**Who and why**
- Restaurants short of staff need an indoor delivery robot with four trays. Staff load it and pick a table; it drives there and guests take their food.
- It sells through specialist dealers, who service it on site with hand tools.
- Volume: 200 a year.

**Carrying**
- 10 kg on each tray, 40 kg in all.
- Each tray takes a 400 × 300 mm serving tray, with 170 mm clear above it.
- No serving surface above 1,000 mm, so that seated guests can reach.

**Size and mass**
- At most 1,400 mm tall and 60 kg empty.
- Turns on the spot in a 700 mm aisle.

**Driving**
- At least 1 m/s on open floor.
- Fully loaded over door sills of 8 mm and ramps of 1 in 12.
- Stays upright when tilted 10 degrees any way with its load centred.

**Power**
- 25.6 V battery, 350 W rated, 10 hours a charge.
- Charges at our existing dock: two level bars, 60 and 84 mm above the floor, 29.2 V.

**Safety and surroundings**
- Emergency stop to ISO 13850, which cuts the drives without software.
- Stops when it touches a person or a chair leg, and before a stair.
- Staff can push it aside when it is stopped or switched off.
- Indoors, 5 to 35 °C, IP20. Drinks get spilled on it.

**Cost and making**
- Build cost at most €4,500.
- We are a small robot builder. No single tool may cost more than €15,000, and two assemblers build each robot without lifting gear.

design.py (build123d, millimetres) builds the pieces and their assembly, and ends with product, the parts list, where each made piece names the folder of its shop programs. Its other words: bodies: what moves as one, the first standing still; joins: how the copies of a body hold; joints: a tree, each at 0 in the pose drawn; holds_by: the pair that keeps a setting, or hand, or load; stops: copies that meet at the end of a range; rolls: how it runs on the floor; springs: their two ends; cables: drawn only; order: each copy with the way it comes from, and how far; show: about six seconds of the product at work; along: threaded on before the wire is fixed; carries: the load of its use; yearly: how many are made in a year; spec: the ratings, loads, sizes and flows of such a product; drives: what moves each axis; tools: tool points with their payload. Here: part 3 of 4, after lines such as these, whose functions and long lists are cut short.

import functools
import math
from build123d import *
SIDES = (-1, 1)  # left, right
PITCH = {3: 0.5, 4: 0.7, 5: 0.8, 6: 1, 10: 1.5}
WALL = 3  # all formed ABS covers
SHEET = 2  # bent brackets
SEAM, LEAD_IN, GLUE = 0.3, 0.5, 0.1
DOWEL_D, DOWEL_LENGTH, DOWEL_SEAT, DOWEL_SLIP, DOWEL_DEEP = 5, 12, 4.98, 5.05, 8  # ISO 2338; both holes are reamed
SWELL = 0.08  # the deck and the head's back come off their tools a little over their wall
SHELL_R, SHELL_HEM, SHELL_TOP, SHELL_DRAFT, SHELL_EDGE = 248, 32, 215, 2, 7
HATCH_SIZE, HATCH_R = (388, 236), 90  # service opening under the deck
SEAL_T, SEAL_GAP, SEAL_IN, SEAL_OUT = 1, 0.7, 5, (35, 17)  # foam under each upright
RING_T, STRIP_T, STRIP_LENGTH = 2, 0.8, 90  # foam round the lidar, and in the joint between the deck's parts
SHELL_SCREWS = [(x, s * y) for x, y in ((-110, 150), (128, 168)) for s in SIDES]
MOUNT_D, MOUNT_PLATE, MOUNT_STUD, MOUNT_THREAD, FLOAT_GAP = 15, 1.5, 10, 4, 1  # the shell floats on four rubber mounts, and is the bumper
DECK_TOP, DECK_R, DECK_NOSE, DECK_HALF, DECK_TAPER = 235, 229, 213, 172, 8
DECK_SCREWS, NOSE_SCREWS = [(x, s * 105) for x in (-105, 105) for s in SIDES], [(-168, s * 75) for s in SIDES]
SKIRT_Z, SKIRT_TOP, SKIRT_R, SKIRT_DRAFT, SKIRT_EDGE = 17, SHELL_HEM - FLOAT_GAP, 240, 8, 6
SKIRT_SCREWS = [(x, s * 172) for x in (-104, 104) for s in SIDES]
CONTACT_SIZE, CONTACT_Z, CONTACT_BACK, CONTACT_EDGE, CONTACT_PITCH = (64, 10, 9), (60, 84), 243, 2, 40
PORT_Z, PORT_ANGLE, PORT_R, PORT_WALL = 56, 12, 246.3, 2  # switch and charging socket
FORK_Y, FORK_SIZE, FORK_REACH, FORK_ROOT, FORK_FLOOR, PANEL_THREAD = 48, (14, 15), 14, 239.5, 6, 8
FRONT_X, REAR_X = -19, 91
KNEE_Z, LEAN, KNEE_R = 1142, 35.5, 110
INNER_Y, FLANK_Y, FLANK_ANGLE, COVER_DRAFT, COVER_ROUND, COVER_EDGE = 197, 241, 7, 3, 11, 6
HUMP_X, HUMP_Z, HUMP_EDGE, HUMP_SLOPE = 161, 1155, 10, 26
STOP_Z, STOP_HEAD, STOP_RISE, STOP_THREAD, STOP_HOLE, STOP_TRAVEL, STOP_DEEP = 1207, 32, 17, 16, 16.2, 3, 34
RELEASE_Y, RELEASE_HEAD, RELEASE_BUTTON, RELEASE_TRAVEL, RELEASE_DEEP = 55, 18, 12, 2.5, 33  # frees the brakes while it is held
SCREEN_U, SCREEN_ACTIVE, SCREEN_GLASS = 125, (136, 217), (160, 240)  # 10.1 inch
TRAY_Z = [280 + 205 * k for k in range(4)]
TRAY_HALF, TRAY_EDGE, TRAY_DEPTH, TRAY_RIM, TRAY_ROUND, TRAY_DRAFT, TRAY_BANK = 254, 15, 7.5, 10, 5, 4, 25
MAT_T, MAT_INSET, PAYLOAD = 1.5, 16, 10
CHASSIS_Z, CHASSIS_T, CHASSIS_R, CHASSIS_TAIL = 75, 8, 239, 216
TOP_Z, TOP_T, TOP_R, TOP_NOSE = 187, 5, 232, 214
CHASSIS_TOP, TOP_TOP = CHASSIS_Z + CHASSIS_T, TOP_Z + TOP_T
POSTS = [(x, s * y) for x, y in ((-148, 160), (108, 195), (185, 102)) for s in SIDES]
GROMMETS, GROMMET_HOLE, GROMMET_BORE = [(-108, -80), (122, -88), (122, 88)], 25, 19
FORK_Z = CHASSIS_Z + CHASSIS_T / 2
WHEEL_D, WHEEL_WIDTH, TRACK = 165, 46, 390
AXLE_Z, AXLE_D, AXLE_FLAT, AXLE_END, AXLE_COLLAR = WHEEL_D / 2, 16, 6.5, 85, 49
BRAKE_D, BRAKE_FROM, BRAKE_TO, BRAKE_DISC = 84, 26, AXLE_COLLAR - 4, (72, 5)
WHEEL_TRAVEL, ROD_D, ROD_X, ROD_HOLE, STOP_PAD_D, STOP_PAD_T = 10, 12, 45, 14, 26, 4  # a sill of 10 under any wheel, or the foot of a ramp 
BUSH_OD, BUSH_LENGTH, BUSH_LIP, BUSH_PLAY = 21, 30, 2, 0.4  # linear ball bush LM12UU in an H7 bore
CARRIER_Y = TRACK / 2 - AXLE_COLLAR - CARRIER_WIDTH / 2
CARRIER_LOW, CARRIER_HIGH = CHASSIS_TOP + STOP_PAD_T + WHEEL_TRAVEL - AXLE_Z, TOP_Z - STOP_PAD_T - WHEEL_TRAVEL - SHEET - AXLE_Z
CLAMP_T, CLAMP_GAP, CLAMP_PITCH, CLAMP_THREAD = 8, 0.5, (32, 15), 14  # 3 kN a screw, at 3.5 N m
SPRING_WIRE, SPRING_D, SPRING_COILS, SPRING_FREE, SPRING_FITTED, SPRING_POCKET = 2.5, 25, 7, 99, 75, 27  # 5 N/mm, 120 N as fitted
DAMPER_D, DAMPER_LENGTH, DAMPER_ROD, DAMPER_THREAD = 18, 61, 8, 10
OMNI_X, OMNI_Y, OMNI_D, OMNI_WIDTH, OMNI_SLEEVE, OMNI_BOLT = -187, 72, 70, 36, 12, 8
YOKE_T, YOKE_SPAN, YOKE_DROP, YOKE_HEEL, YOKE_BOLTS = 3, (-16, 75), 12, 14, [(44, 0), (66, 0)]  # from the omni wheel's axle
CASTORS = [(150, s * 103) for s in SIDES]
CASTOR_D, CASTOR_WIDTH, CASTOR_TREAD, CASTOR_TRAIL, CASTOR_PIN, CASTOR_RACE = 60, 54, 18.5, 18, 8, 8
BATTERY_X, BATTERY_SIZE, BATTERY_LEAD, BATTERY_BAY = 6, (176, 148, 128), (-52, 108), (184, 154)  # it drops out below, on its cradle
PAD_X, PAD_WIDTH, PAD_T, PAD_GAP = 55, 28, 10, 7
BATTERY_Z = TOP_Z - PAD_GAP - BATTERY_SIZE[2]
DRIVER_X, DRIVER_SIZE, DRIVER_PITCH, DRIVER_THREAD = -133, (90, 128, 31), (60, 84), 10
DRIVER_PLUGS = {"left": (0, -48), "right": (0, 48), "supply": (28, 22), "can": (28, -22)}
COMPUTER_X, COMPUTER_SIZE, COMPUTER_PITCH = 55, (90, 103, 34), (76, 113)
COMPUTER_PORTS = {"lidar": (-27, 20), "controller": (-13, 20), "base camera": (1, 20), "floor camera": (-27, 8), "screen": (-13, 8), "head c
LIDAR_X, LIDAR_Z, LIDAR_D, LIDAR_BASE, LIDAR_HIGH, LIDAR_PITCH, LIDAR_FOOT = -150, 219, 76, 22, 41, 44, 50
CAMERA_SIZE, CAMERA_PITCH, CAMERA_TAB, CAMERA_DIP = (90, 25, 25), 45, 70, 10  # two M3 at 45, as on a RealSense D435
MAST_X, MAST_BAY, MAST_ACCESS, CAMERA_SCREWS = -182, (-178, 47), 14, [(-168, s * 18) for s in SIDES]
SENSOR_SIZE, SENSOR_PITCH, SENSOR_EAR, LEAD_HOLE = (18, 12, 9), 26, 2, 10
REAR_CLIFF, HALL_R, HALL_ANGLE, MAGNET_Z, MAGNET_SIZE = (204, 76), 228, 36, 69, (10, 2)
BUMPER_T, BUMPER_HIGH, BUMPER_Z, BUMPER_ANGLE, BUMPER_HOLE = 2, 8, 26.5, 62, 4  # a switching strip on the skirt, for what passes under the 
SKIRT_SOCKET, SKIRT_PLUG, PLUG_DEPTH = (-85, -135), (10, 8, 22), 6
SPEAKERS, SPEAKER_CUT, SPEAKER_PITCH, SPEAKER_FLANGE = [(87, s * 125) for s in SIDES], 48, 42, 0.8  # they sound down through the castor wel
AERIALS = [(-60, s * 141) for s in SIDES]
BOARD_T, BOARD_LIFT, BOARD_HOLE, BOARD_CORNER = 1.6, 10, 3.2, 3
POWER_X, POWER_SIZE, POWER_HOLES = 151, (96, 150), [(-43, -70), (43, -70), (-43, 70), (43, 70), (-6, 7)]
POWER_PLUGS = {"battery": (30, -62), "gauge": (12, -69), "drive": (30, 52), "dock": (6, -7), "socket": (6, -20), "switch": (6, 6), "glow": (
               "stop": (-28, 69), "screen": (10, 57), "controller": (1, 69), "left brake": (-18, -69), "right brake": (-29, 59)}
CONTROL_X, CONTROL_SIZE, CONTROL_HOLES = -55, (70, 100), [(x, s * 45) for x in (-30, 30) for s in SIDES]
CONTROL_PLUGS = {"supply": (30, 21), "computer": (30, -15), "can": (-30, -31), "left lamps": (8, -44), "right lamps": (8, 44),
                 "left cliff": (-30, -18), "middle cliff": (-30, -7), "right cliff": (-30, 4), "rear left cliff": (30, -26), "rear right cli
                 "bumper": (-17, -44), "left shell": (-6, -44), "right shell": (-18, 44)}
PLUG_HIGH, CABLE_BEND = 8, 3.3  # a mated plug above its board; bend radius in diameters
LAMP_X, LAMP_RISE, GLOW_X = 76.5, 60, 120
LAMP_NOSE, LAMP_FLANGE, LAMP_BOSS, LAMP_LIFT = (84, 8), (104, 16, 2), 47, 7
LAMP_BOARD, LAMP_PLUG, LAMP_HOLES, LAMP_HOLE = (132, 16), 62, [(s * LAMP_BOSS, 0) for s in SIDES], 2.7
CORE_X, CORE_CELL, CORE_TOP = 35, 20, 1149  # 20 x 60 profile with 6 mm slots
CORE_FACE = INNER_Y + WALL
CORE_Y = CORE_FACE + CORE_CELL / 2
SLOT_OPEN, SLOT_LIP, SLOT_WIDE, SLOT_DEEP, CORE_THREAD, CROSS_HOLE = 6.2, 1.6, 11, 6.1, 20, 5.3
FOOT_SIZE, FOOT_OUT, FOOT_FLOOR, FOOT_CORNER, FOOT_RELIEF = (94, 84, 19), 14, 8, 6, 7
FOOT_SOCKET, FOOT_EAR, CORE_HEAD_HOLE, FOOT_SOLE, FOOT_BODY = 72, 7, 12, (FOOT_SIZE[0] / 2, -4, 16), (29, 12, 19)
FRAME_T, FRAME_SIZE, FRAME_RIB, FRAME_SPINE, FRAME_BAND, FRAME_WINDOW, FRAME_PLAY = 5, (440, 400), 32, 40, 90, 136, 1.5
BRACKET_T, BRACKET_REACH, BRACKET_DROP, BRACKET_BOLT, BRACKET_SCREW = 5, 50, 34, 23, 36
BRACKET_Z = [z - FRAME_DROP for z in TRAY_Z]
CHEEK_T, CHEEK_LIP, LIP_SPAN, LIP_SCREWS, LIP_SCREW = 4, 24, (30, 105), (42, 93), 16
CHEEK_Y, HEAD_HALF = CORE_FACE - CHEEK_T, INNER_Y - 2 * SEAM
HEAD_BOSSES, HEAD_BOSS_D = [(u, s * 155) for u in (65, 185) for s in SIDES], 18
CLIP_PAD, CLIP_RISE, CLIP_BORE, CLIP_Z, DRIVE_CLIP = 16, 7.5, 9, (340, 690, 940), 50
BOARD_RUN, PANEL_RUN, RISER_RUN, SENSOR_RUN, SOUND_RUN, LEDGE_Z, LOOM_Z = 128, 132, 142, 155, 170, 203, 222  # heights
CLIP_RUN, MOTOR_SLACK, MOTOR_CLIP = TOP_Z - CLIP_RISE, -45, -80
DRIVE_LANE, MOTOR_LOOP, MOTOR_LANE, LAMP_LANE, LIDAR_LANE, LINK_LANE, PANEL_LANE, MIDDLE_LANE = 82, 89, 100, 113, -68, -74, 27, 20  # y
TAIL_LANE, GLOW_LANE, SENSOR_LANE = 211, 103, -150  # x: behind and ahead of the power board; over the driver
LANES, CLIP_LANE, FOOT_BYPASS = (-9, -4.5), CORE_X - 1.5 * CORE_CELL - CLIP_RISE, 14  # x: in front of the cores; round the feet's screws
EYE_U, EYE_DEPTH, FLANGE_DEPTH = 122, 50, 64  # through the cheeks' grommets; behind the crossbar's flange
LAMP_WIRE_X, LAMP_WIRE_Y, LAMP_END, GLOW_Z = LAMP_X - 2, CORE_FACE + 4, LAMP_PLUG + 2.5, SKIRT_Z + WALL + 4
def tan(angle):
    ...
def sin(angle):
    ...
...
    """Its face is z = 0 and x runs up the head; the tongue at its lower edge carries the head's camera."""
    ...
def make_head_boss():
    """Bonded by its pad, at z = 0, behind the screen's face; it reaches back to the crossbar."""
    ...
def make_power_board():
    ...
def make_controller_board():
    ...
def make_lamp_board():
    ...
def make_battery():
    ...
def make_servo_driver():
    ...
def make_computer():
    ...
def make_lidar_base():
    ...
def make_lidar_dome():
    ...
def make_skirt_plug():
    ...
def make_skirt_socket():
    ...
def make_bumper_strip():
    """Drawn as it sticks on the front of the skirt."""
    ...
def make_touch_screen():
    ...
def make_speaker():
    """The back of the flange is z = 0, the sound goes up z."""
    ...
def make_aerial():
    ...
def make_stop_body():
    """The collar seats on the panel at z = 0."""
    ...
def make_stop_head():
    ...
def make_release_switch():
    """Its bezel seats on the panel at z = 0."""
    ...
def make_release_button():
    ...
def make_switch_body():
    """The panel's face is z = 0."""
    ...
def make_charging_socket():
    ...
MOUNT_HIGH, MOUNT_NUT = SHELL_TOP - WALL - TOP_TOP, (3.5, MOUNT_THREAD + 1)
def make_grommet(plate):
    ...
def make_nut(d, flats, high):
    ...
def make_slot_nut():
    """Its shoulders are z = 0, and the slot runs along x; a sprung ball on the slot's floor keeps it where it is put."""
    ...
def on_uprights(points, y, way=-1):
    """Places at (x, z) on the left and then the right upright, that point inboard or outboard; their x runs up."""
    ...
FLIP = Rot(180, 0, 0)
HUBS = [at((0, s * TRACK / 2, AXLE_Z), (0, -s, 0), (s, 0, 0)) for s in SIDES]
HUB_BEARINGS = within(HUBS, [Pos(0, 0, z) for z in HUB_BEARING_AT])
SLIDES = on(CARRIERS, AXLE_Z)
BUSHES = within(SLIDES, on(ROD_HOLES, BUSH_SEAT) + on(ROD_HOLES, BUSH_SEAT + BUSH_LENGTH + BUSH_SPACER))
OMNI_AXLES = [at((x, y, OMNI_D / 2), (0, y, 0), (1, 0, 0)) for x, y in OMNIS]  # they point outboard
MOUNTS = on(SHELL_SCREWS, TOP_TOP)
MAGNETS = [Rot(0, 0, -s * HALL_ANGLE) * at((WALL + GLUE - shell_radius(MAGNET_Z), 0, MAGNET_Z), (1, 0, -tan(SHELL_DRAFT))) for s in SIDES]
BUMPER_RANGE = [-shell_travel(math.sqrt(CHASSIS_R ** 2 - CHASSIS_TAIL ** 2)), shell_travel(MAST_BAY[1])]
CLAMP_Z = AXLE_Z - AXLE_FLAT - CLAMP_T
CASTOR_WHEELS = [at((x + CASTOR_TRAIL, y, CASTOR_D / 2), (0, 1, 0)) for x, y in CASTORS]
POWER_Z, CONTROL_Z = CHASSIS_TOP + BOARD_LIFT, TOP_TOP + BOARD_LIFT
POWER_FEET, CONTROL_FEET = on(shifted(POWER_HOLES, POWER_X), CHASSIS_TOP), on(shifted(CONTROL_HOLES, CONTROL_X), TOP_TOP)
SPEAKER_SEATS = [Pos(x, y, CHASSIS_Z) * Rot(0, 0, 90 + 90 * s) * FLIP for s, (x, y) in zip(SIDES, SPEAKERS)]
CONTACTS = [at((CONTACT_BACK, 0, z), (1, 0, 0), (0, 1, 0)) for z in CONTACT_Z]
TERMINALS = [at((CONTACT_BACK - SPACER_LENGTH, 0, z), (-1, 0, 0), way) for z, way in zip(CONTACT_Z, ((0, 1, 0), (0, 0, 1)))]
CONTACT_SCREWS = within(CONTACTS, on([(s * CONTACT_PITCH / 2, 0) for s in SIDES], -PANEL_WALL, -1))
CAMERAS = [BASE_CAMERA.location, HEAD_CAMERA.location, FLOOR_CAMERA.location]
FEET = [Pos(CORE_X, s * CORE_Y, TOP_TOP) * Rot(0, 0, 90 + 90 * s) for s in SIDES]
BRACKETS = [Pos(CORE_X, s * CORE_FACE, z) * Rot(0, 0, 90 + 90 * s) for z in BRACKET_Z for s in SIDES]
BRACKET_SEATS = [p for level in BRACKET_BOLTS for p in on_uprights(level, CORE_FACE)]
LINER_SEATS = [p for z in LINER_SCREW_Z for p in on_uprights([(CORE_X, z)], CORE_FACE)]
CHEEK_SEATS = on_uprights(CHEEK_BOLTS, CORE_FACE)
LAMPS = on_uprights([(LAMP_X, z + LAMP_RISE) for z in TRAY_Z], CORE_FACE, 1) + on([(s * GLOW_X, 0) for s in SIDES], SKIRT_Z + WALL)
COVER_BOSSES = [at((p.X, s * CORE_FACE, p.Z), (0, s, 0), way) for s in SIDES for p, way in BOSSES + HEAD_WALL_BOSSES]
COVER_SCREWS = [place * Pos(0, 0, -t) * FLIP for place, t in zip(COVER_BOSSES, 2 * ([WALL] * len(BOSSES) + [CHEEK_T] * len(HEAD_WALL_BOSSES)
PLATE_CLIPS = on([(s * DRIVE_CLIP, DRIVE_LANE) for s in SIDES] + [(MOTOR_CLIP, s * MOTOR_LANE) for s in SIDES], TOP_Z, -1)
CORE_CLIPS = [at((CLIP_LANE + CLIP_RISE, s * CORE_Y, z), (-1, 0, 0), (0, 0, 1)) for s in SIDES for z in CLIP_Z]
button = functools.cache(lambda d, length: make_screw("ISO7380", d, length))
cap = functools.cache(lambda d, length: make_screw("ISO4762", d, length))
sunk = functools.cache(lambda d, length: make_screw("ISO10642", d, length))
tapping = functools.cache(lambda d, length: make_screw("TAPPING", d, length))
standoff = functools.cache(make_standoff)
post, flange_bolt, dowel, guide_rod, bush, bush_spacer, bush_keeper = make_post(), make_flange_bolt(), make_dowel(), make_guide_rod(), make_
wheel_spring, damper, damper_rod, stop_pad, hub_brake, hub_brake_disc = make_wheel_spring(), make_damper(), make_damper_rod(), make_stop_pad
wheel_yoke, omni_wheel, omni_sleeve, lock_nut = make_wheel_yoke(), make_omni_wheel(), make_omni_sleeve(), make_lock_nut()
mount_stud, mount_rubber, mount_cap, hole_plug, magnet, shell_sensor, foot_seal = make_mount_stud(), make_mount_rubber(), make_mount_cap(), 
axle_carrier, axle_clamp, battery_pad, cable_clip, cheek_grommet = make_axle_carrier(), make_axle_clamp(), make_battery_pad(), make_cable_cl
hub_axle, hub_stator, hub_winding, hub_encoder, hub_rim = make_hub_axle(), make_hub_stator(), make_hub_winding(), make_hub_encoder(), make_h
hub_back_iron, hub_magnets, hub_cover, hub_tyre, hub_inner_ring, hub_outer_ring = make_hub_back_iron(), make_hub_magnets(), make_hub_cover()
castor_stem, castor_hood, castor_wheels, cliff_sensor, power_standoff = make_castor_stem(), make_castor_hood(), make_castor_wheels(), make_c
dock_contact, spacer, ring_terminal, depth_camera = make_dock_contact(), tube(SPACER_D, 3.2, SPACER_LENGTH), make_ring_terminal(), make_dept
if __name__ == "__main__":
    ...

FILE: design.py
    grommet, speaker, aerial, diffuser, lamp_board = make_grommet(TOP_T), make_speaker(), make_aerial(), make_diffuser(), make_lamp_board()
    upright_foot, upright_core, liner, slot_nut, cover_boss, head_boss = make_upright_foot(), make_upright_core(), make_liner(), make_slot_nut(), make_cover_boss(), make_head_boss()
    tray_bracket, tray_carrier, tray, mat, camera_window, joint_seal = make_tray_bracket(), make_tray_carrier(), make_tray(), make_mat(), make_camera_window(), make_joint_seal()
    assembly = Compound(children=[
        Pos(0, 0, CHASSIS_Z) * make_chassis_plate(),  # Chassis plate-1
        Pos(0, 0, TOP_Z) * make_top_plate(),  # Top plate-1
        *[place * post for place in on(POSTS, CHASSIS_TOP)],  # Post
        *[place * flange_bolt for place in on(POSTS, CHASSIS_Z, -1) + on(POSTS, TOP_TOP)],  # Post screw
        *[place * dowel for place in on(DOWELS, TOP_Z)],  # Dowel
        *[place * guide_rod for place in on(RODS, CHASSIS_TOP)],  # Guide rod
        *[place * flange_bolt for place in on(RODS, CHASSIS_Z, -1) + on(RODS, TOP_TOP)],  # Rod screw
        *[place * stop_pad for place in on(RODS, CHASSIS_TOP) + on(RODS, TOP_Z, -1)],  # Stop pad
        *[place * axle_carrier for place in SLIDES],  # Axle carrier
        *[place * bush for place in BUSHES],  # Bush
        *[place * bush_spacer for place in within(SLIDES, on(ROD_HOLES, BUSH_SEAT + BUSH_LENGTH))],  # Bush spacer
        *[place * Pos(0, 0, CARRIER_HIGH) * bush_keeper for place in SLIDES],  # Bush keeper
        *[place * button(4, 8) for place in within(SLIDES, on(KEEPER_HOLES, CARRIER_HIGH + SHEET))],  # Keeper screw
        *[place * Pos(0, 0, SPRING_SEAT) * wheel_spring for place in SLIDES],  # Wheel spring
        *[place * Pos(0, 0, SPRING_SEAT) * damper_rod for place in SLIDES],  # Damper rod
        *[place * damper for place in on(CARRIERS, TOP_Z)],  # Damper
        *[place * button(5, 12) for place in on(CARRIERS, TOP_TOP)],  # Damper screw
        *[place * axle_clamp for place in on(CARRIERS, CLAMP_Z)],  # Axle clamp
        *[place * cap(6, 20) for centre in CARRIERS for place in on(grid(*CLAMP_PITCH, *centre), CLAMP_Z, -1)],  # Clamp screw
        *[place * hub_axle for place in HUBS],  # Hub axle
        *[place * hub_stator for place in HUBS],  # Hub stator
        *[place * hub_winding for place in HUBS],  # Hub winding
        *[place * hub_encoder for place in HUBS],  # Hub encoder
        *[place * hub_brake for place in HUBS],  # Hub brake
        *[place * hub_brake_disc for place in HUBS],  # Hub brake disc
        *[place * hub_inner_ring for place in HUB_BEARINGS],  # Hub inner ring
        *[place * hub_outer_ring for place in HUB_BEARINGS],  # Hub outer ring
        *[place * hub_rim for place in HUBS],  # Hub rim
        *[place * hub_back_iron for place in HUBS],  # Hub back iron
        *[place * hub_magnets for place in HUBS],  # Hub magnets
        *[place * hub_cover for place in HUBS],  # Hub cover
        *[place * hub_tyre for place in HUBS],  # Tyre
        *[place * castor_stem for place in on(CASTORS, CHASSIS_Z)],  # Castor stem
        *[place * castor_hood for place in on(CASTORS, CHASSIS_Z)],  # Castor hood
        *[place * castor_wheels for place in CASTOR_WHEELS],  # Castor wheels
        *[place * wheel_yoke for place in on(OMNIS, OMNI_D / 2)],  # Wheel yoke
        *[place * button(6, 10) for place in on(YOKE_SCREWS, CHASSIS_Z - YOKE_T, -1)],  # Yoke screw
        *[place * omni_wheel for place in OMNI_AXLES],  # Omni wheel
        *[place * Pos(0, 0, -OMNI_WIDTH / 2) * omni_sleeve for place in OMNI_AXLES],  # Omni sleeve
        *[place * FLIP * Pos(0, 0, OMNI_WIDTH / 2 + YOKE_T) * button(OMNI_BOLT, 55) for place in OMNI_AXLES],  # Axle screw
        *[place * Pos(0, 0, OMNI_WIDTH / 2 + YOKE_T) * lock_nut for place in OMNI_AXLES],  # Axle nut
        Pos(BATTERY_X, 0, CHASSIS_Z) * FLIP * make_battery_cradle(),  # Battery cradle-1
        Pos(BATTERY_X, 0, BATTERY_Z) * make_battery(),  # Battery-1
        *[Pos(BATTERY_X + s * PAD_X, 0, TOP_Z - PAD_T) * battery_pad for s in SIDES],  # Battery pad
        *[place * button(5, 8) for place in on(CHASSIS_TAPS[5], CHASSIS_Z - SHEET, -1)],  # Cradle screw

        Pos(DRIVER_X, 0, CHASSIS_TOP) * make_servo_driver(),  # Servo driver-1
        *[place * button(4, 16) for place in on(CHASSIS_DRILLS[4], CHASSIS_Z, -1)],  # Driver screw
        *[place * power_standoff for place in POWER_FEET],  # Power standoff
        *[place * button(3, 12) for place in on(CHASSIS_DRILLS[3], CHASSIS_Z, -1)],  # Standoff screw
        *[place * standoff(3, BOARD_LIFT) for place in CONTROL_FEET],  # Board standoff
        Pos(POWER_X, 0, POWER_Z) * make_power_board(),  # Power board-1
        Pos(CONTROL_X, 0, CONTROL_Z) * make_controller_board(),  # Controller board-1
        *[place * Pos(0, 0, BOARD_LIFT + BOARD_T) * button(3, 6) for place in POWER_FEET + CONTROL_FEET],  # Board screw
        *[place * cliff_sensor for place in FRONT_CLIFFS + REAR_CLIFFS],  # Cliff sensor
        *[place * shell_sensor for place in HALL_SEATS],  # Shell sensor
        PLUG_SEAT * make_skirt_socket(),  # Skirt socket-1
        PLUG_SEAT * Pos(0, 0, SENSOR_SIZE[2] - PLUG_DEPTH) * make_skirt_plug(),  # Skirt plug-1
        *[place * button(3, 8) for place in within(FRONT_CLIFFS + UNDER_CHASSIS, on(SENSOR_HOLES, SENSOR_EAR))],  # Sensor screw
        Location() * make_camera_bracket(),  # Camera bracket-1
        *[place * depth_camera for place in CAMERAS],  # Depth camera
        *[place * button(3, 6) for place in within(CAMERAS, on([(s * CAMERA_PITCH / 2, 0) for s in SIDES], -SHEET, -1))],  # Camera screw
        *[place * button(4, 8) for place in on(CAMERA_SCREWS, CHASSIS_Z - SHEET, -1) + on(LIDAR_SCREWS, TOP_TOP + SHEET)],  # Bracket screw
        Location() * make_service_panel(),  # Service panel-1
        *[at((CHASSIS_TAIL + FORK_FLOOR, s * FORK_Y, FORK_Z), (1, 0, 0)) * cap(3, 12) for s in SIDES],  # Panel screw
        *[place * dock_contact for place in CONTACTS],  # Dock contact
        *[place * FLIP * spacer for place in TERMINALS],  # Terminal spacer
        *[place * ring_terminal for place in TERMINALS],  # Ring terminal
        *[place * Pos(0, 0, 0.8) * button(3, 10) for place in TERMINALS],  # Terminal screw
        *[place * button(3, 8) for place in CONTACT_SCREWS],  # Contact screw
        SWITCH.location * make_switch_body(),  # Power switch-1
        SOCKET.location * make_charging_socket(),  # Charging socket-1
        SOCKET.offset(-PORT_WALL).location * FLIP * make_nut(12, 14, 4.3),  # Socket nut-1
        *[place * grommet for place in on(GROMMETS, TOP_Z)],  # Grommet
        *[place * cheek_grommet for place in on_uprights([CHEEK_EYE], CORE_FACE)],  # Cheek grommet
        *[place * cable_clip for place in PLATE_CLIPS + CORE_CLIPS],  # Cable clip
        *[place * speaker for place in SPEAKER_SEATS],  # Loudspeaker
        *[place * button(3, 6) for place in on(SPEAKER_SCREWS, CHASSIS_Z - SPEAKER_FLANGE, -1)],  # Speaker screw
        Pos(COMPUTER_X, 0, TOP_TOP) * make_computer(),  # Computer-1
        *[place * button(3, 6) for place in on(grid(*COMPUTER_PITCH, COMPUTER_X), TOP_TOP + 2)],  # Computer screw
        Pos(LIDAR_X, 0, TOP_TOP) * make_lidar_bracket(),  # Lidar bracket-1
        Pos(LIDAR_X, 0, LIDAR_Z) * make_lidar_base(),  # Lidar base-1
        Pos(LIDAR_X, 0, LIDAR_Z) * make_lidar_dome(),  # Lidar dome-1
        *[place * button(3, 6) for place in on(grid(LIDAR_PITCH, LIDAR_PITCH, LIDAR_X), LIDAR_Z - SHEET, -1)],  # Lidar screw
        *[place * upright_foot for place in FEET],  # Upright foot
        *[place * Pos(0, 0, FOOT_FLOOR) * upright_core for place in FEET],  # Upright core
        *[place * cap(5, 12) for place in on(FOOT_SCREWS, TOP_TOP + FOOT_EAR)],  # Foot screw
        *[place * cap(6, 25) for place in on(CORE_SCREWS, TOP_TOP, -1)],  # Core screw
        *[place * mount_stud for place in MOUNTS],  # Mount stud
        *[place * mount_rubber for place in MOUNTS],  # Mount rubber
        *[place * mount_cap for place in MOUNTS],  # Mount cap
        *[place * button(4, 6) for place in on(SHELL_SCREWS, SHELL_TOP)],  # Mount screw
        *[place * standoff(4, DECK_TOP - WALL - TOP_TOP) for place in on(DECK_SCREWS + NOSE_SCREWS, TOP_TOP)],  # Deck standoff
        *[place * standoff(4, CHASSIS_Z - WALL - SKIRT_Z) for place in on(SKIRT_SCREWS, CHASSIS_Z, -1)],  # Skirt standoff
        Location() * make_base_shell(),  # Base shell-1
        *[place * magnet for place in MAGNETS],  # Shell magnet
        *[place * hole_plug for place in on(FOOT_SCREWS, SHELL_TOP)],  # Hole plug
        Location() * make_deck(),  # Deck-1
        Location() * make_deck_nose(),  # Deck nose-1
        Pos(LIDAR_X, 0, DECK_TOP - WALL) * make_lidar_seal(),  # Lidar seal-1
        *[Pos(LIDAR_X - SEAM, s * (LIDAR_D / 2 + RING_T + STRIP_LENGTH / 2), DECK_TOP - WALL) * joint_seal for s in SIDES],  # Joint seal
        Location() * make_skirt(),  # Skirt-1
        Location() * make_bumper_strip(),  # Bumper strip-1
        *[place * foot_seal for place in (Pos(0, -INNER_Y, SHELL_TOP + SEAL_T) * FLIP, Pos(0, INNER_Y, SHELL_TOP))],  # Foot seal
        *[place * button(4, 8) for place in on(SKIRT_SCREWS, SKIRT_Z, -1) + within(BACK_SCREWS, [Pos(0, 0, SWELL)])],  # Shell screw
        *[place * button(4, 8) for place in on(DECK_SCREWS + NOSE_SCREWS, DECK_TOP + SWELL)],  # Deck screw
        BASE_EYE.offset(-WALL / 2).location * make_base_window(),  # Base window-1
        *[eye.location * camera_window for eye in (HEAD_EYE, FLOOR_EYE.offset(-WALL / 2))],  # Camera window
        *[place * aerial for place in on(AERIALS, SHELL_TOP, -1)],  # Aerial
        *[Plane.XZ.offset(y).location * liner for y in (INNER_Y, -CORE_FACE)],  # Liner
        *[place * diffuser for place in LAMPS],  # Diffuser
        *[place * Pos(0, 0, LAMP_LIFT + BOARD_T) * FLIP * lamp_board for place in LAMPS],  # Lamp board
        *[place * tapping(2.2, 6.5) for place in within(LAMPS, on(LAMP_HOLES, LAMP_LIFT + BOARD_T))],  # Lamp screw
        *[place * Pos(0, 0, -SLOT_LIP) * slot_nut for place in BRACKET_SEATS + LINER_SEATS + CHEEK_SEATS],  # Slot nut
        *[place * Pos(0, 0, WALL) * button(5, 8) for place in LINER_SEATS],  # Liner screw
        *[place * button(5, 20) for place in within(BRACKET_SEATS, [Pos(0, 0, BRACKET_T)]) + within(CHEEK_SEATS, [Pos(0, 0, CHEEK_T)])],  # Frame screw
        *[place * tray_bracket for place in BRACKETS],  # Tray bracket
        *[Pos(0, 0, z) * tray_carrier for z in BRACKET_Z],  # Tray carrier
        *[place * sunk(5, 10) for z in BRACKET_Z for place in on(FRAME_SCREWS, z + FRAME_T)],  # Carrier screw
        *[Pos(0, 0, z) * tray for z in TRAY_Z],  # Tray
        *[Pos(0, 0, z - TRAY_DEPTH) * mat for z in TRAY_Z],  # Mat
        Location() * make_left_cheek(),  # Left cheek-1
        Location() * make_right_cheek(),  # Right cheek-1
        BAR.location * make_crossbar(),  # Crossbar-1
        *[place * button(4, 6) for place in on_uprights(BAR_SCREWS, CHEEK_Y - SHEET)],  # Crossbar screw
        Location() * make_left_cover(),  # Left cover-1
        Location() * make_right_cover(),  # Right cover-1
        *[place * cover_boss for place in COVER_BOSSES],  # Cover boss
        *[place * tapping(3.5, 13) for place in COVER_SCREWS],  # Cover screw
        PARTING.location * make_head_front(),  # Head front-1
        PARTING.location * make_head_back(),  # Head back-1
        HEAD.location * Pos(SCREEN_U, 0, -WALL) * make_touch_screen(),  # Touch screen-1
        *[HEAD.location * place * head_boss for place in on(HEAD_BOSSES, -WALL - GLUE, -1)],  # Head boss
        *[BAR.location * place * tapping(3.5, 13) for place in on(HEAD_BOSSES, -SHEET, -1)],  # Head screw
        STOP.offset(SWELL).location * make_stop_body(),  # Stop switch-1
        STOP.offset(SWELL).location * make_stop_head(),  # Stop button-1
        STOP.offset(-WALL).location * FLIP * make_nut(STOP_THREAD, 19, 4),  # Stop nut-1
        RELEASE.offset(SWELL).location * make_release_switch(),  # Release switch-1
        RELEASE.offset(SWELL).location * make_release_button(),  # Release button-1
        RELEASE.offset(-WALL).location * FLIP * make_nut(STOP_THREAD, 18, 3),  # Release nut-1
    ])


# ---------------------------------------------------------------- the product

def copies(name, count, first=1):
    return [f"{name}-{first + k}" for k in range(count)]


def share(name, count, k):
    """The k-th lot of so many copies, from 0."""
    return copies(name, count, count * k + 1)


def made(name, material, finish):
    return {name: {"folder": name.lower().replace(" ", "_"), "material": material, "finish": finish}}


def bought(name, material, finish, grams, *threads):
    return {"bought": name, "material": material, "finish": finish, "grams": grams, **({"threads": list(threads)} if threads else {})}


def thread(male, d, start, end, x=0, y=0, pitch=None):
    return {"male": male, "d": d, "pitch": pitch or PITCH[d], "from": [x, y, start], "to": [x, y, end]}


def brass_standoff(d, length, grams):
    name = f"brass spacer M{d}, {length} long, with stud, {1.5 * d + 1:g} across flats"
    return bought(name, "brass C360", "nickel", grams, thread(True, d, 0, -2 * d), thread(False, d, length, length - 2 * d))


def xyz(vector):
    return [round(v, 3) for v in Vector(vector)]


def put(names, way=None, travel=40):
    names = [names] if isinstance(names, str) else names
    return {"put": names, "from": xyz(way), "travel": travel} if way else {"put": names}


def group(name, way, travel, *steps):
    """Built on the bench, then put in as one."""
    return [{"group": name, "steps": list(steps)}, put("@" + name, way, travel)]


def cable(d, colour, *corners, body="frame"):
    """Straight runs between the corners, which are bent; the first bend rides on the body named."""
    line = [Vector(p) for p in corners]
    ways = [(b - a).normalized() for a, b in zip(line, line[1:])]
    through = [(line[0], ways[0])]
    for corner, before, after in zip(line[1:], ways, ways[1:]):
        reach = CABLE_BEND * d * tan(before.get_angle(after) / 2)
        through += [(corner - before * reach, before), (corner + after * reach, after)]
    through = [p for p, q in zip(through, [*through[1:], (line[-1], 0)]) if p is through[0] or (p[0] - q[0]).length > 2] + [(line[-1], ways[-1])]
    return {"d": d, "finish": colour + " rubber", "through": [[body if k < 3 else "frame", xyz(p), xyz(way)] for k, (p, way) in enumerate(through)]}


def pair(d, *corners):
    """A red and a black core side by side."""
    return [cable(d, colour, *[Vector(p) + Vector(1, 1, 1) * (0.4 * s * d) for p in corners]) for colour, s in zip(("black", "red"), SIDES)]


def from_plug(plugs, name, x, z, rise):
    """The mouth of an upright plug, and the corner above it."""
    u, v = plugs[name]
    return [(x + u, v, z), (x + u, v, rise)]


def power(name, rise):
    return from_plug(POWER_PLUGS, name, POWER_X, POWER_Z + BOARD_T + PLUG_HIGH, rise)


def controller(name, rise=LOOM_Z):
    return from_plug(CONTROL_PLUGS, name, CONTROL_X, CONTROL_Z + BOARD_T + PLUG_HIGH, rise)


def driver(name, rise):
    return from_plug(DRIVER_PLUGS, name, DRIVER_X, CHASSIS_TOP + DRIVER_SIZE[2] + PLUG_HIGH, rise)[::-1]


def computer(name, y):
    x, z = COMPUTER_PORTS[name]
    return [(COMPUTER_X + x, -COMPUTER_SIZE[1] / 2 - 1.5, TOP_TOP + z), (COMPUTER_X + x, y, max(TOP_TOP + z, LEDGE_Z))]


def grommet_way(k, dx, dy, *levels):
    return [(GROMMETS[k][0] + dx, GROMMETS[k][1] + dy, z) for z in levels]


def to_controller(name, dx, dy, level=SENSOR_RUN):
    """From a sensor in the base, up through the front grommet."""
    return [*grommet_way(0, dx, dy, level, LOOM_Z), *controller(name)[::-1]]


def from_back(seat, length):
    """Out of the back of what sits there, to a corner."""
    return [(seat * Pos(0, 0, -z)).position for z in (0, length)]


def from_below(seat, level=SENSOR_RUN):
    return from_back(seat, level - CHASSIS_Z)


def brake_lead(s):
    """Out of the brake's rim, up, and to the rear past the carrier."""
    y = s * (TRACK / 2 - (BRAKE_FROM + BRAKE_TO) / 2)
    return [*[(rise, y, AXLE_Z + rise) for rise in (BRAKE_D / 2 * sin(45), BOARD_RUN - AXLE_Z)], (SPEAKERS[0][0], y, BOARD_RUN)]


def motor_lead(s):
    """Out of the axle, and in a slack S to its clip."""
    return [(0, s * (TRACK / 2 - AXLE_END), AXLE_Z), *[(0, s * MOTOR_LOOP, z) for z in (AXLE_Z, PANEL_RUN)], *[(x, s * MOTOR_LANE, z) for x, z in ((MOTOR_SLACK, PANEL_RUN), (MOTOR_SLACK, CLIP_RUN), (DRIVER_X, CLIP_RUN))]]


def to_skirt_plug(s, level):
    return [(SKIRT_SOCKET[0], SKIRT_SOCKET[1] + 2 * s, z) for z in (level, CHASSIS_Z - SENSOR_SIZE[2] + PLUG_DEPTH - SKIRT_PLUG[2])]


def in_head(u, y, depth):
    return HEAD.from_local_coords((u, 0, -depth)) + (0, y, 0)


def across(lane, y, depth=EYE_DEPTH):
    return in_head(EYE_U - 4 * SIDES[lane], y, depth)


def ledge(s, lane):
    return s * (HATCH_SIZE[1] / 2 + 4 + 6 * lane)


def terminal(k, along, up=0):
    return (TERMINALS[k] * Pos(along, 0, 2.2)).position + (0, 0, up)


def camera_plug(seat, out):
    """The plug in the camera's back, to the left of its bracket, and a corner so far behind it."""
    return from_back(seat.location * Pos((CAMERA_SIZE[0] + CAMERA_TAB) / 4, 0), out)


def up_the_upright(s, lane, y_end):
    """From under the shell's ledge, up through the clips on the core's front, through the cheek's grommet and across the head."""
    x, depth, y = LANES[lane], LANES[lane] - FRONT_X, s * (CORE_Y + CORE_CELL / 2 + 5 * lane)
    clipped = [(x, y, CLIP_Z[0] - 70), *[(CLIP_LANE, s * (CORE_Y + 2.1 * SIDES[lane]), z) for z in (CLIP_Z[0] - 20, CLIP_Z[-1] + 20)], (x, y, CLIP_Z[-1] + 70)]
    return [*[(x - FOOT_BYPASS, v, LEDGE_Z) for v in (ledge(s, lane), s * INNER_Y)], (x, y, LEDGE_Z), *clipped, (x, y, KNEE_Z - 20 + 14 * lane), in_head(28 - 6 * lane, y, depth + 2 + lane), across(lane, s * (CORE_Y + 6)), across(lane, y_end)]


HANDS = ("left", "right")
CASTOR_NAMES = [f"rear {hand} castor" for hand in HANDS]
ABOVE, BELOW, FRONT, REAR = (0, 0, 1), (0, 0, -1), (-1, 0, 0), (1, 0, 0)
HUB_FIXED = [[f"Hub {part}-{k + 1}" for part in ("axle", "stator", "winding", "encoder", "brake")] + share("Hub inner ring", 2, k) for k in range(2)]
HUB_MOVING = [[f"{part}-{k + 1}" for part in ("Hub rim", "Hub back iron", "Hub magnets", "Hub cover", "Hub brake disc", "Tyre")] + share("Hub outer ring", 2, k) for k in range(2)]
HUB = "hub servo motor 6.5 inch, 24 V 150 W, 6.5 N m, with N38SH magnets, Hall sensors, encoder and spring-applied brake 5 N m 10 W"
CASTOR = "ball-bearing twin castor 60 mm with polyurethane treads, 75 high, trail 18, stem M10 x 15, 50 kg"
OMNI = "double omni wheel 70 x 36, 12 polyurethane rollers, ball bearings, sleeve for M8, 40 kg"
DAMPER = "oil damper 18 x 61, stroke 24, M5 ends, 100 N at 0.1 m/s pushed in, free when drawn out"
MOUNT = "rubber buffer mount 15 x 20 M4, stud 10 mm and tapped hole, 40 Shore A"
RELEASE_UNIT = "panel push button 16 mm, momentary, flush, 3 A"
LIDAR = "2D lidar 360 degrees, 25 m, 5 V 2.5 W"
STOP_UNIT = "emergency stop button 16 mm, head 32, twist release, 2 NC, 24 V 3 A"
BATTERY_OUTLET = Vector(BATTERY_X + BATTERY_SIZE[0] / 2 + 2, BATTERY_LEAD[0], BATTERY_Z + BATTERY_LEAD[1])
STEEL, ALLOY, WHITE, BLACK = "mild steel S235", "aluminium 6061-T6", "white plastic", "black plastic"


def lamp_steps(first, count, way):
    return [put(copies("Diffuser", count, first), way), put(copies("Lamp board", count, first), way), put(copies("Lamp screw", 2 * count, 2 * first - 1), way)]


def wheel_steps(k, s):
    """The carrier with its wheel and damper is built on the bench, and lowered onto its rods."""
    return group(f"{HANDS[k]} wheel unit", ABOVE, 200, put(f"Axle carrier-{k + 1}"),
                 *[put(names, ABOVE, 90) for names in (share("Bush", 2, 2 * k), share("Bush spacer", 2, k), share("Bush", 2, 2 * k + 1), f"Bush keeper-{k + 1}", share("Keeper screw", 2, k), [f"Damper-{k + 1}", f"Damper rod-{k + 1}"])],
                 put(HUB_FIXED[k] + HUB_MOVING[k], (0, s, 0), 80), put(f"Axle clamp-{k + 1}", BELOW, 100), put(share("Clamp screw", 4, k), BELOW, 100))


def omni_steps(k, s):
    return group(f"{HANDS[k]} omni unit", BELOW, 100, put(f"Wheel yoke-{k + 1}"), put([f"Omni wheel-{k + 1}", f"Omni sleeve-{k + 1}"], BELOW, 60), put(f"Axle screw-{k + 1}", (0, -s, 0), 70), put(f"Axle nut-{k + 1}", (0, s, 0)))


def camera_steps(k, seat):
    return [put(f"Depth camera-{k + 1}", seat.z_dir), put(share("Camera screw", 2, k), -seat.z_dir)]


def boss_steps(k, s, which):
    """A cover's bosses are screwed to liner and cheek first; the cover is cemented onto them there, so that the holes match."""
    count = len(COVER_BOSSES) // 2
    return [put(share("Cover boss", count, k)[which], (0, s, 0)), put(share("Cover screw", count, k)[which], (0, -s, 0))]


def slide_in(names, lift, way=-1):
    return {"put": names, "path": [[0, 0, lift], [way * 2 * TRAY_HALF, 0, 0]]}


product = {
    "name": "Restaurant delivery robot with four trays",
    "yearly": 200,
    "pieces": {
        **made("Chassis plate", STEEL, "zinc steel"), **made("Top plate", STEEL, "zinc steel"), **made("Post", "free-cutting steel 11SMnPb30", "zinc steel"),
        **made("Guide rod", "hardened shaft steel", "steel"), **made("Stop pad", "rubber NBR", "black rubber"), **made("Wheel spring", "spring steel", "zinc steel"),
        **made("Bush spacer", ALLOY, "aluminium"), **made("Bush keeper", STEEL, "zinc steel"), **made("Wheel yoke", STEEL, "zinc steel"),
        **made("Axle carrier", ALLOY, "aluminium"), **made("Axle clamp", "structural steel S355", "zinc steel"),
        **made("Battery cradle", STEEL, "zinc steel"), **made("Battery pad", "foam", "black foam"),
        **made("Camera bracket", STEEL, "zinc steel"), **made("Lidar bracket", STEEL, "zinc steel"),
        **made("Service panel", "PA12", WHITE), **made("Dock contact", "brass C360", "nickel"),
        **made("Power board", "FR4", "green plastic"), **made("Controller board", "FR4", "green plastic"), **made("Lamp board", "FR4", WHITE),
        **made("Base shell", "ABS", WHITE), **made("Deck", "ABS", BLACK), **made("Deck nose", "ABS", BLACK), **made("Skirt", "ABS", BLACK),
        **made("Base window", "acrylic", BLACK), **made("Camera window", "acrylic", BLACK), **made("Foot seal", "foam", "white foam"),
        **made("Lidar seal", "foam", "black foam"), **made("Joint seal", "foam", "black foam"),
        **made("Upright foot", ALLOY, "aluminium"), **made("Upright core", "aluminium 6063-T6", "aluminium"),
        **made("Liner", "ABS", BLACK), **made("Diffuser", "PC", "clear"),
        **made("Left cover", "ABS", WHITE), **made("Right cover", "ABS", WHITE), **made("Cover boss", "ABS", WHITE),
        **made("Tray bracket", STEEL, "black paint"), **made("Tray carrier", ALLOY, "black anodised aluminium"), **made("Tray", "ABS", BLACK), **made("Mat", "silicone", "black rubber"),
        **made("Left cheek", STEEL, "zinc steel"), **made("Right cheek", STEEL, "zinc steel"), **made("Crossbar", "aluminium 5052-H32", "aluminium"),
        **made("Head front", "ABS", WHITE), **made("Head back", "ABS", WHITE), **made("Head boss", "ABS", WHITE),
        "Hub axle": bought(HUB, "steel C45", "steel", 140), "Hub stator": bought(HUB, "electrical steel M400-50A", "steel", 1250),
        "Hub winding": bought(HUB, "copper", "copper", 420), "Hub encoder": bought(HUB, "FR4", "green plastic", 10),
        "Hub inner ring": bought(HUB, "bearing steel 100Cr6", "steel", 14), "Hub outer ring": bought(HUB, "bearing steel 100Cr6", "steel", 25),
        "Hub rim": bought(HUB, "aluminium A380", "black paint", 370), "Hub back iron": bought(HUB, STEEL, "steel", 320), "Hub magnets": bought(HUB, "neodymium", "nickel", 220),
        "Hub cover": bought(HUB, "aluminium A380", "black paint", 130), "Tyre": bought(HUB, "rubber", "black rubber", 380),
        "Hub brake": bought(HUB, STEEL, "black paint", 560), "Hub brake disc": bought(HUB, STEEL, "steel", 110),
        "Castor stem": bought(CASTOR, STEEL, "zinc steel", 33, thread(True, 10, 0, 15)), "Castor hood": bought(CASTOR, "PA6", BLACK, 45), "Castor wheels": bought(CASTOR, "PA6", "dark grey plastic", 115),
        "Omni wheel": bought(OMNI, ALLOY, "dark grey plastic", 190), "Omni sleeve": bought(OMNI, STEEL, "steel", 17),
        "Damper": bought(DAMPER, STEEL, "black paint", 65, thread(False, 5, 0, -DAMPER_THREAD)), "Damper rod": bought(DAMPER, "steel C45", "chrome", 19, thread(True, 5, 0, -DAMPER_THREAD)),
        "Bush": bought("linear ball bush 12 x 21 x 30, standard, 410 N", "bearing steel 100Cr6", "steel", 32),
        **{name: bought("hex flange bolt M6 x 16, class 8.8, zinc plated, DIN 6921", "bolt steel 23MnB4", "zinc steel", 8.2, thread(True, 6, -2, -16)) for name in ("Post screw", "Rod screw")},
        "Mount stud": bought(MOUNT, STEEL, "zinc steel", 3, thread(True, 4, 0, -MOUNT_STUD)), "Mount rubber": bought(MOUNT, "rubber NR", "black rubber", 3.4),
        "Mount cap": bought(MOUNT, STEEL, "zinc steel", 2.7, thread(False, 4, MOUNT_HIGH, MOUNT_HIGH - MOUNT_THREAD)),
        "Hole plug": bought("hole plug 10 mm, flat head 13, panel 0.8 to 3.2", "PA6", WHITE, 0.48),
        "Cliff sensor": bought("infrared cliff sensor, time of flight, range 2 m, beam 3 degrees, 100 Hz, 5 V 0.3 W, switching output", "ABS", BLACK, 4),
        "Shell sensor": bought("linear Hall sensor in a flanged case, 3.3 V 0.02 W, with lead", "ABS", BLACK, 4), "Shell magnet": {"bought": "MAGNET {}x{}".format(*MAGNET_SIZE)},
        "Skirt socket": bought("flanged socket, 4 poles, keyed, 5 A", "PA6", BLACK, 3), "Skirt plug": bought("latching cable plug, 4 poles, keyed, 5 A", "PA6", BLACK, 2),
        "Bumper strip": bought("self-adhesive switching strip 8 x 2, 520 long, with end resistor and lead", "TPE", "black rubber", 11),
        "Battery": bought("LiFePO4 battery pack 25.6 V 25 Ah, 30 A, with protection board, thermistor and charge gauge with serial lead", "ABS", "blue plastic", 6000),
        "Servo driver": bought("two-channel hub servo driver 24 V, 15 A, 30 A peak, CAN", ALLOY, "black paint", 450, *[thread(False, 4, 0, DRIVER_THREAD, x, y) for x, y in grid(*DRIVER_PITCH)]),
        "Computer": bought("navigation computer 12 V 20 W with Wi-Fi, audio amplifier and fan", ALLOY, "dark grey paint", 420),
        "Lidar base": bought(LIDAR, "ABS", BLACK, 140, *[thread(False, 3, 0, 6, x, y) for x, y in grid(LIDAR_PITCH, LIDAR_PITCH)]), "Lidar dome": bought(LIDAR, "PC", BLACK, 50),
        "Depth camera": bought("depth camera 90 x 25 x 25, USB 5 V 2 W", ALLOY, "aluminium", 75, *[thread(False, 3, 0, 5, s * CAMERA_PITCH / 2) for s in SIDES]),
        "Touch screen": bought("touch screen 10.1 inch 1280 x 800, 12 V 6 W", "glass", BLACK, 520),
        "Loudspeaker": bought("loudspeaker 2 inch, square flange, 4 ohm 5 W", STEEL, "black paint", 106),
        "Aerial": bought("self-adhesive Wi-Fi aerial 60 x 16 with lead", "FR4", BLACK, 3),
        "Stop switch": bought(STOP_UNIT, "PA6", BLACK, 14, thread(True, STOP_THREAD, 0, -12, pitch=1)), "Stop button": bought(STOP_UNIT, "PC", "red plastic", 9),
        "Stop nut": bought("panel nut M16 x 1", "PA6", BLACK, 1, thread(False, STOP_THREAD, 0, 4, pitch=1)),
        "Release switch": bought(RELEASE_UNIT, "stainless steel 304", "steel", 13.7, thread(True, STOP_THREAD, 0, -15, pitch=1)), "Release button": bought(RELEASE_UNIT, "stainless steel 304", "steel", 2.3),
        "Release nut": bought("panel nut M16 x 1, 18 across flats", "brass C360", "nickel", 2.4, thread(False, STOP_THREAD, 0, 3, pitch=1)),
        "Power switch": bought("round rocker switch, hole 20, on-off, 10 A 250 V", "PA6", BLACK, 5),
        "Charging socket": bought("charging socket 5.5 x 2.5 with M12 bush, 30 V 5 A", "PA6", BLACK, 5, thread(True, 12, 0, -12, pitch=1)),
        "Socket nut": bought("panel nut M12 x 1", "brass C360", "nickel", 2, thread(False, 12, 0, 4.3, pitch=1)),
        "Ring terminal": bought("ring terminal M3, 1.5 mm2", "copper", "tin", 0.6),
        "Terminal spacer": bought("brass spacer tube 6 x 3.2, 5 long", "brass C360", "nickel", 0.9),
        **{name: bought(f"rubber grommet, hole {GROMMET_HOLE}, bore {GROMMET_BORE}, plate {plate}", "rubber", "black rubber", 3) for name, plate in (("Grommet", TOP_T), ("Cheek grommet", CHEEK_T))},
        "Cable clip": bought(f"self-adhesive cable clip, bundle {CLIP_BORE}, base {CLIP_PAD} x {CLIP_PAD}", "PA6", WHITE, 0.9),
        "Slot nut": bought("T-slot nut with sprung ball for profile 20, slot 6, M5, steel", STEEL, "zinc steel", 3, thread(False, 5, 1.3, -3.5)),
        "Power standoff": bought(f"brass spacer M3, {BOARD_LIFT} long, threaded through, 5.5 across flats", "brass C360", "nickel", 1.7, thread(False, 3, 0, BOARD_LIFT)),
        "Board standoff": brass_standoff(3, BOARD_LIFT, 2),
        "Deck standoff": brass_standoff(4, DECK_TOP - WALL - TOP_TOP, 14), "Skirt standoff": brass_standoff(4, CHASSIS_Z - WALL - SKIRT_Z, 19),

        "Dowel": {"bought": f"ISO2338 {DOWEL_D}x{DOWEL_LENGTH}"}, "Axle nut": {"bought": "ISO7040 M8"},
        **{f"{name} screw": {"bought": size} for size, names in {
            "ISO7380 M3x6": ["Board", "Camera", "Speaker", "Computer", "Lidar"], "ISO7380 M3x8": ["Contact", "Sensor"], "ISO7380 M3x10": ["Terminal"], "ISO7380 M3x12": ["Standoff"],
            "ISO7380 M4x6": ["Crossbar", "Mount"], "ISO7380 M4x8": ["Bracket", "Shell", "Deck", "Keeper"], "ISO7380 M4x16": ["Driver"],
            "ISO7380 M5x8": ["Liner", "Cradle"], "ISO7380 M5x12": ["Damper"], "ISO7380 M5x20": ["Frame"], "ISO7380 M6x10": ["Yoke"], "ISO7380 M8x55": ["Axle"],
            "ISO4762 M3x12": ["Panel"], "ISO4762 M5x12": ["Foot"], "ISO4762 M6x20": ["Clamp"], "ISO4762 M6x25": ["Core"],
            "ISO10642 M5x10": ["Carrier"], "TAPPING 2.2x6.5": ["Lamp"], "TAPPING 3.5x13": ["Cover", "Head"]}.items() for name in names},
    },
    "bodies": {
        "frame": ["Chassis plate-1"],
        **{f"{hand} carrier": [*[f"{name}-{k + 1}" for name in ("Axle carrier", "Axle clamp", "Bush keeper", "Damper rod")], *share("Clamp screw", 4, k), *share("Bush", 4, k), *share("Bush spacer", 2, k), *share("Keeper screw", 2, k), *HUB_FIXED[k]]
           for k, hand in enumerate(HANDS)},
        **{f"{hand} wheel": HUB_MOVING[k] for k, hand in enumerate(HANDS)},
        **{f"{hand} omni wheel": [f"Omni wheel-{k + 1}"] for k, hand in enumerate(HANDS)},
        **{name: [f"Castor hood-{k + 1}"] for k, name in enumerate(CASTOR_NAMES)},
        **{f"{name} wheels": [f"Castor wheels-{k + 1}"] for k, name in enumerate(CASTOR_NAMES)},
        "stop button": ["Stop button-1"],
        "release button": ["Release button-1"],
        "shell": ["Base shell-1", "Base window-1", "Camera window-2", *copies("Aerial", 2), *copies("Foot seal", 2), *copies("Shell magnet", 2), *copies("Hole plug", len(FOOT_SCREWS)), *copies("Mount cap", 4), *copies("Mount screw", 4)],
    },
    "joins": [
        *[[name, host, "press"] for k, host in enumerate(copies("Upright foot", 2)) for name in share("Dowel", 2, k)],
        *[[name, "Chassis plate-1", "glue"] for name in share("Stop pad", len(RODS), 0)],
        *[[name, "Top plate-1", "glue"] for name in copies("Battery pad", 2) + share("Stop pad", len(RODS), 1) + copies("Cable clip", len(PLATE_CLIPS))],
        *[[name, host, "glue"] for name, host in zip(copies("Cable clip", len(CORE_CLIPS), len(PLATE_CLIPS) + 1), [core for core in copies("Upright core", 2) for _ in CLIP_Z])],
        *[[name, "Base shell-1", "snap"] for name in copies("Hole plug", len(FOOT_SCREWS))],
        ["Power switch-1", "Service panel-1", "snap"], ["Skirt plug-1", "Skirt socket-1", "snap"],
        ["Lidar seal-1", "Lidar base-1", "glue"], *[[name, "Deck nose-1", "glue"] for name in copies("Joint seal", 2)],
        ["Base window-1", "Base shell-1", "glue"], ["Camera window-1", "Head front-1", "glue"], ["Touch screen-1", "Head front-1", "glue"], ["Bumper strip-1", "Skirt-1", "glue"],
        *[[name, "Head front-1", "glue"] for name in copies("Head boss", len(HEAD_BOSSES))],
        *[[name, "Base shell-1", "glue"] for name in ["Camera window-2", *copies("Aerial", len(AERIALS)), *copies("Foot seal", 2), *copies("Shell magnet", 2)]],
        *[[name, host, "glue"] for name, host in zip(copies("Diffuser", len(LAMPS)), ["Liner-1"] * 4 + ["Liner-2"] * 4 + ["Skirt-1"] * 2)],
        *[[name, f"{hand.title()} cover-1", "glue"] for k, hand in enumerate(HANDS) for name in share("Cover boss", len(COVER_BOSSES) // 2, k)],
        *[[f"{upper}-{k + 1}", f"{lower}-{k + 1}", "rests"] for k in range(len(TRAY_Z)) for upper, lower in (("Mat", "Tray"), ("Tray", "Tray carrier"))],
    ],
    "joints": [
        *[{"name": f"{hand} suspension", "type": "slide", "on": "frame", "moves": f"{hand} carrier", "at": [0, s * CARRIER_Y, AXLE_Z], "axis": [0, 0, 1], "range": [-WHEEL_TRAVEL, WHEEL_TRAVEL]} for hand, s in zip(HANDS, SIDES)],
        *[{"name": f"{hand} wheel", "type": "hinge", "on": f"{hand} carrier", "moves": f"{hand} wheel", "at": [0, s * TRACK / 2, AXLE_Z], "axis": [0, -1, 0]} for hand, s in zip(HANDS, SIDES)],
        *[{"name": f"{hand} omni wheel", "type": "hinge", "on": "frame", "moves": f"{hand} omni wheel", "at": [x, y, OMNI_D / 2], "axis": [0, -1, 0]} for hand, (x, y) in zip(HANDS, OMNIS)],
        *[{"name": f"{name} swivel", "type": "hinge", "on": "frame", "moves": name, "at": [x, y, CHASSIS_Z], "axis": [0, 0, 1]} for name, (x, y) in zip(CASTOR_NAMES, CASTORS)],
        *[{"name": f"{name} wheels", "type": "hinge", "on": name, "moves": f"{name} wheels", "at": [x + CASTOR_TRAIL, y, CASTOR_D / 2], "axis": [0, -1, 0]} for name, (x, y) in zip(CASTOR_NAMES, CASTORS)],
        {"name": "emergency stop", "type": "slide", "on": "frame", "moves": "stop button", "at": [HUMP_X, 0, STOP_Z], "axis": [-1, 0, 0], "range": [0, STOP_TRAVEL], "holds_by": ["Stop button-1", "Stop switch-1"]},
        {"name": "brake release", "type": "slide", "on": "frame", "moves": "release button", "at": xyz(RELEASE.origin), "axis": [-1, 0, 0], "range": [0, RELEASE_TRAVEL]},
        # The mounts shear at 18 N/mm together and centre the shell; it gives 1 to each side too, and only its travel fore and aft is listed
        {"name": "bumper", "type": "slide", "on": "frame", "moves": "shell", "at": [0, 0, SHELL_TOP - WALL], "axis": [1, 0, 0], "range": BUMPER_RANGE},
    ],
    "stops": [
        *[{"joint": f"{hand} suspension", "at": s * WHEEL_TRAVEL, "between": [f"{name}-{k + 1}", share("Stop pad", len(RODS), end)[2 * k]]}
          for k, hand in enumerate(HANDS) for end, (s, name) in enumerate(zip(SIDES, ("Axle carrier", "Bush keeper")))],
        *[{"joint": "bumper", "at": end, "between": ["Base shell-1", "Chassis plate-1"]} for end in BUMPER_RANGE],
        {"joint": "brake release", "at": RELEASE_TRAVEL, "between": ["Release button-1", "Release switch-1"]},
        {"joint": "emergency stop", "at": STOP_TRAVEL, "between": ["Stop button-1", "Stop switch-1"]},
    ],
    "springs": [
        *[{"copy": f"Wheel spring-{k + 1}", "from": [f"{hand} carrier", [*centre, TOP_Z - SPRING_FITTED]], "to": ["frame", [*centre, TOP_Z]]} for k, (hand, centre) in enumerate(zip(HANDS, CARRIERS))],
        *[{"copy": f"Mount rubber-{k + 1}", "from": ["frame", [x, y, TOP_TOP + MOUNT_PLATE]], "to": ["shell", [x, y, TOP_TOP + MOUNT_HIGH - MOUNT_PLATE]]} for k, (x, y) in enumerate(SHELL_SCREWS)],
    ],
    "rolls": {"along": list(FRONT), "wheels": [[joint, f"{name}-{k + 1}"] for k, hand in enumerate(HANDS) for joint, name in ((f"{hand} wheel", "Tyre"), (f"{hand} omni wheel", "Omni wheel"), (f"{CASTOR_NAMES[k]} wheels", "Castor wheels"))]},
    # Direct drive: 834 degrees a second is 1.2 m/s, which the controller limits to 1. Loaded, on 5 degrees and at 0.5 m/s2, each wheel needs 6 N m; a sill of 10 is taken rolling, at 0.3 m/s.
    # Each tyre carries 169 N at any payload, braking or not, and 145 with either omni wheel on the sill. Each brake holds 5 N m, against 3.4 on that slope.
    # Starts, turns and ordinary stops are at 0.5 m/s2, a protective stop at 1.2, less 0.86 downhill; the castors stay down to 1.58 with all 40 kg on the trays' front halves, and to 2.7 with it centred.
    # The controller allows 0.5 m/s on a ramp, which its inertial unit tells, and 0.25 backward.
    "drives": [{"joint": f"{hand} wheel", "by": [f"Hub stator-{k + 1}", f"Hub magnets-{k + 1}"], "rated": 6.5, "peak": 15, "speed": 834, "brake": True} for k, hand in enumerate(HANDS)],
    "tools": [{"on": f"Tray-{k + 1}", "at": [0, 0, z - TRAY_DEPTH], "payload_kg": PAYLOAD} for k, z in enumerate(TRAY_Z)],
    "carries": [{"on": [name], "newtons": 10 * PAYLOAD} for name in copies("Tray", len(TRAY_Z))],
    # Rails, all from the battery (25.6 V 25 Ah, 30 A) through the power board:
    #   DRIVE 25.6 V, 13 A rated, 25 A peak, fuse 30 A, behind two stop relays in series, with a precharge across the second -> servo driver.
    #   BRAKE 25.6 V 0.8 A, fuse 2 A, behind the first relay -> both wheel brakes, by a lead each; once open they are held at half the voltage.
    #   RELEASE 25.6 V 0.8 A, fuse 2 A, ahead of power switch and relays -> release button -> both wheel brakes, with a return of its own; diodes keep it from the drives.
    #   12 V 4 A, behind a fuse of 5 A and the power switch -> computer, touch screen, the relays' coils.
    #   5 V 3 A, behind the same fuse and switch -> controller board, cliff sensors, tray lamps, floor lamps.
    #   CHARGE 29.2 V 5 A, from the dock contacts or the socket, through a diode each and a fuse of 7.5 A -> battery.
    # Hub motors: phases, Hall sensors and encoder in one lead each -> the driver's left and right channel.
    # Stop button: one contact opens the first relay, the other the second relay and the brakes' return, at once and without the controller; the brakes close by their springs.
    # The controller reads both contacts and DRIVE, tests each relay at every start, and closes them again only after a restart at the screen. It drives all gates at 5 V, through a buffer.
    # Release button: while it is held the robot can be pushed, also when stopped or switched off. At 10% charge the controller shuts the 12 V rail, which keeps a reserve for that.
    # Dock and socket are sensed, and a plugged charger blocks the drives. The battery's gauge -> power board -> controller.
    # Each lead on the power board is marked with its plug's name.
    # Five cliff sensors -> controller: three see the floor 630 ahead of the omni wheels, against 470 to stop from 1 m/s with 50 ms of delay; two look down 72 behind the reversing castors, against 39.
    # The shell's two Hall sensors (3.3 V; zeroed at each start, they trip at 1 mm) and, through the skirt's plug, the bumper strip -> controller.
    # Lidar and cameras slow the robot to 0.04 m/s next to anything, or 0.03 down a ramp, and a touch on the shell stops it; a knock on a tray is felt only by the inertial unit and the motors' current, which is not sure until the trays have their strips.
    # Servo driver -> controller by CAN; controller -> computer by a serial lead.
    # Tray lamps -> the controller's four outputs, one for each tray; floor lamps -> the skirt's plug -> a switched output of the power board.
    # Lidar, three depth cameras; loudspeakers and aerials -> computer; its fan is its own, and its air leaves past the plates and through the skirt.
    "cables": [
        # battery, its gauge, drives, brakes
        *[cable(d, colour, start, start + (18, 0, 0), *power(name, start.Z)[::-1]) for name, d, colour, start in (("battery", 7, "red", BATTERY_OUTLET + (0, 2, 0)), ("gauge", 2.5, "grey", BATTERY_OUTLET - (0, 4, 0)))],
        cable(7, "red", *power("drive", CLIP_RUN), *[(x, DRIVE_LANE, CLIP_RUN) for x in (BATTERY_OUTLET.X, BATTERY_X - BATTERY_SIZE[0] / 2 - 10)], *driver("supply", CLIP_RUN)),
        *[cable(6, "black", *motor_lead(s), *driver(hand, CLIP_RUN), body=f"{hand} carrier") for hand, s in zip(HANDS, SIDES)],
        *[cable(3, "black", *brake_lead(s), *power(f"{hand} brake", BOARD_RUN)[::-1], body=f"{hand} carrier") for hand, s in zip(HANDS, SIDES)],
        # cliff sensors in front, under the lidar; cliff sensors behind; the shell's sensors
        *[cable(2, "grey", *from_back(seat, 25), *[(GROMMETS[0][0], CONTROL_PLUGS[name][1], z) for z in (LEDGE_Z, LOOM_Z)], *controller(name)[::-1]) for name, seat in zip(("left cliff", "middle cliff", "right cliff"), FRONT_CLIFFS)],
        *[cable(2, "grey", *from_below(seat), *grommet_way(k + 1, 7, 2, SENSOR_RUN, LOOM_Z), (0, GROMMETS[k + 1][1] + 2, LOOM_Z), *controller(f"rear {HANDS[k]} cliff")[::-1]) for k, seat in enumerate(REAR_CLIFFS)],
        *[cable(2, "grey", *from_below(seat, CHASSIS_TOP + 12), *[(SENSOR_LANE, y, SENSOR_RUN) for y in (s * LAMP_LANE, GROMMETS[0][1] + 7 * s)], *to_controller(f"{hand} shell", 0, 7 * s)) for hand, s, seat in zip(HANDS, SIDES, HALL_SEATS)],
        # the skirt's socket, and from its plug the bumper strip and the floor lamps, with slack to draw the plug out through the skirt
        *pair(1.4, *from_below(PLUG_SEAT * Pos(-2, 0)), *to_controller("bumper", 4, -4)),
        *pair(1.4, *from_below(PLUG_SEAT * Pos(2, 0), RISER_RUN + 6), *[(x, y, RISER_RUN + 6) for x, y in ((MOTOR_CLIP, -DRIVE_LANE), (GLOW_LANE, -DRIVE_LANE), (GLOW_LANE, MIDDLE_LANE))], *power("glow", RISER_RUN + 6)[::-1]),
        *pair(1.4, *from_back(BUMPER_LEAD, -20), (SENSOR_LANE, SKIRT_SOCKET[1], BUMPER_Z), *to_skirt_plug(-1, BUMPER_Z)),
        *pair(1.4, *[(x - GLOW_X - LAMP_END, y, GLOW_Z) for x, y in ((0, 0), (-12, 0), (-12, -MIDDLE_LANE))], (SKIRT_SOCKET[0], -MIDDLE_LANE, GLOW_Z), *to_skirt_plug(1, GLOW_Z)),
        # dock contacts, charging socket, power switch: loops, so that the panel can be drawn out
        cable(3, "black", terminal(0, 14), terminal(0, PANEL_LANE), terminal(0, PANEL_LANE, PANEL_RUN - CONTACT_Z[0]), *power("dock", PANEL_RUN)[::-1]),
        cable(3, "red", terminal(1, 14), terminal(1, PANEL_RUN - CONTACT_Z[1]), *power("dock", PANEL_RUN)[::-1]),
        *[core for name, port, deep, s in (("socket", SOCKET, 18.5, -1), ("switch", SWITCH, 22, 1)) for core in pair(2.2, port.offset(-deep).origin, port.offset(-33).origin, (TAIL_LANE, s * MIDDLE_LANE, PORT_Z), (TAIL_LANE, s * MIDDLE_LANE, PANEL_RUN), *power(name, PANEL_RUN)[::-1])],
        # floor lamps: the lead between them joins pins 1 and 5 of the first to pins 1 and 2 of the second, so that they share one return
        *pair(1.4, *[(s * (GLOW_X - LAMP_END), 0, GLOW_Z) for s in SIDES]),
        # computer, loudspeakers, controller, CAN, serial link, lidar, base camera, floor camera
        cable(4, "black", *power("computer", BOARD_RUN), *grommet_way(1, 0, 4, SENSOR_RUN, TOP_TOP + 20), *computer("supply", GROMMETS[1][1] + 4)[::-1]),
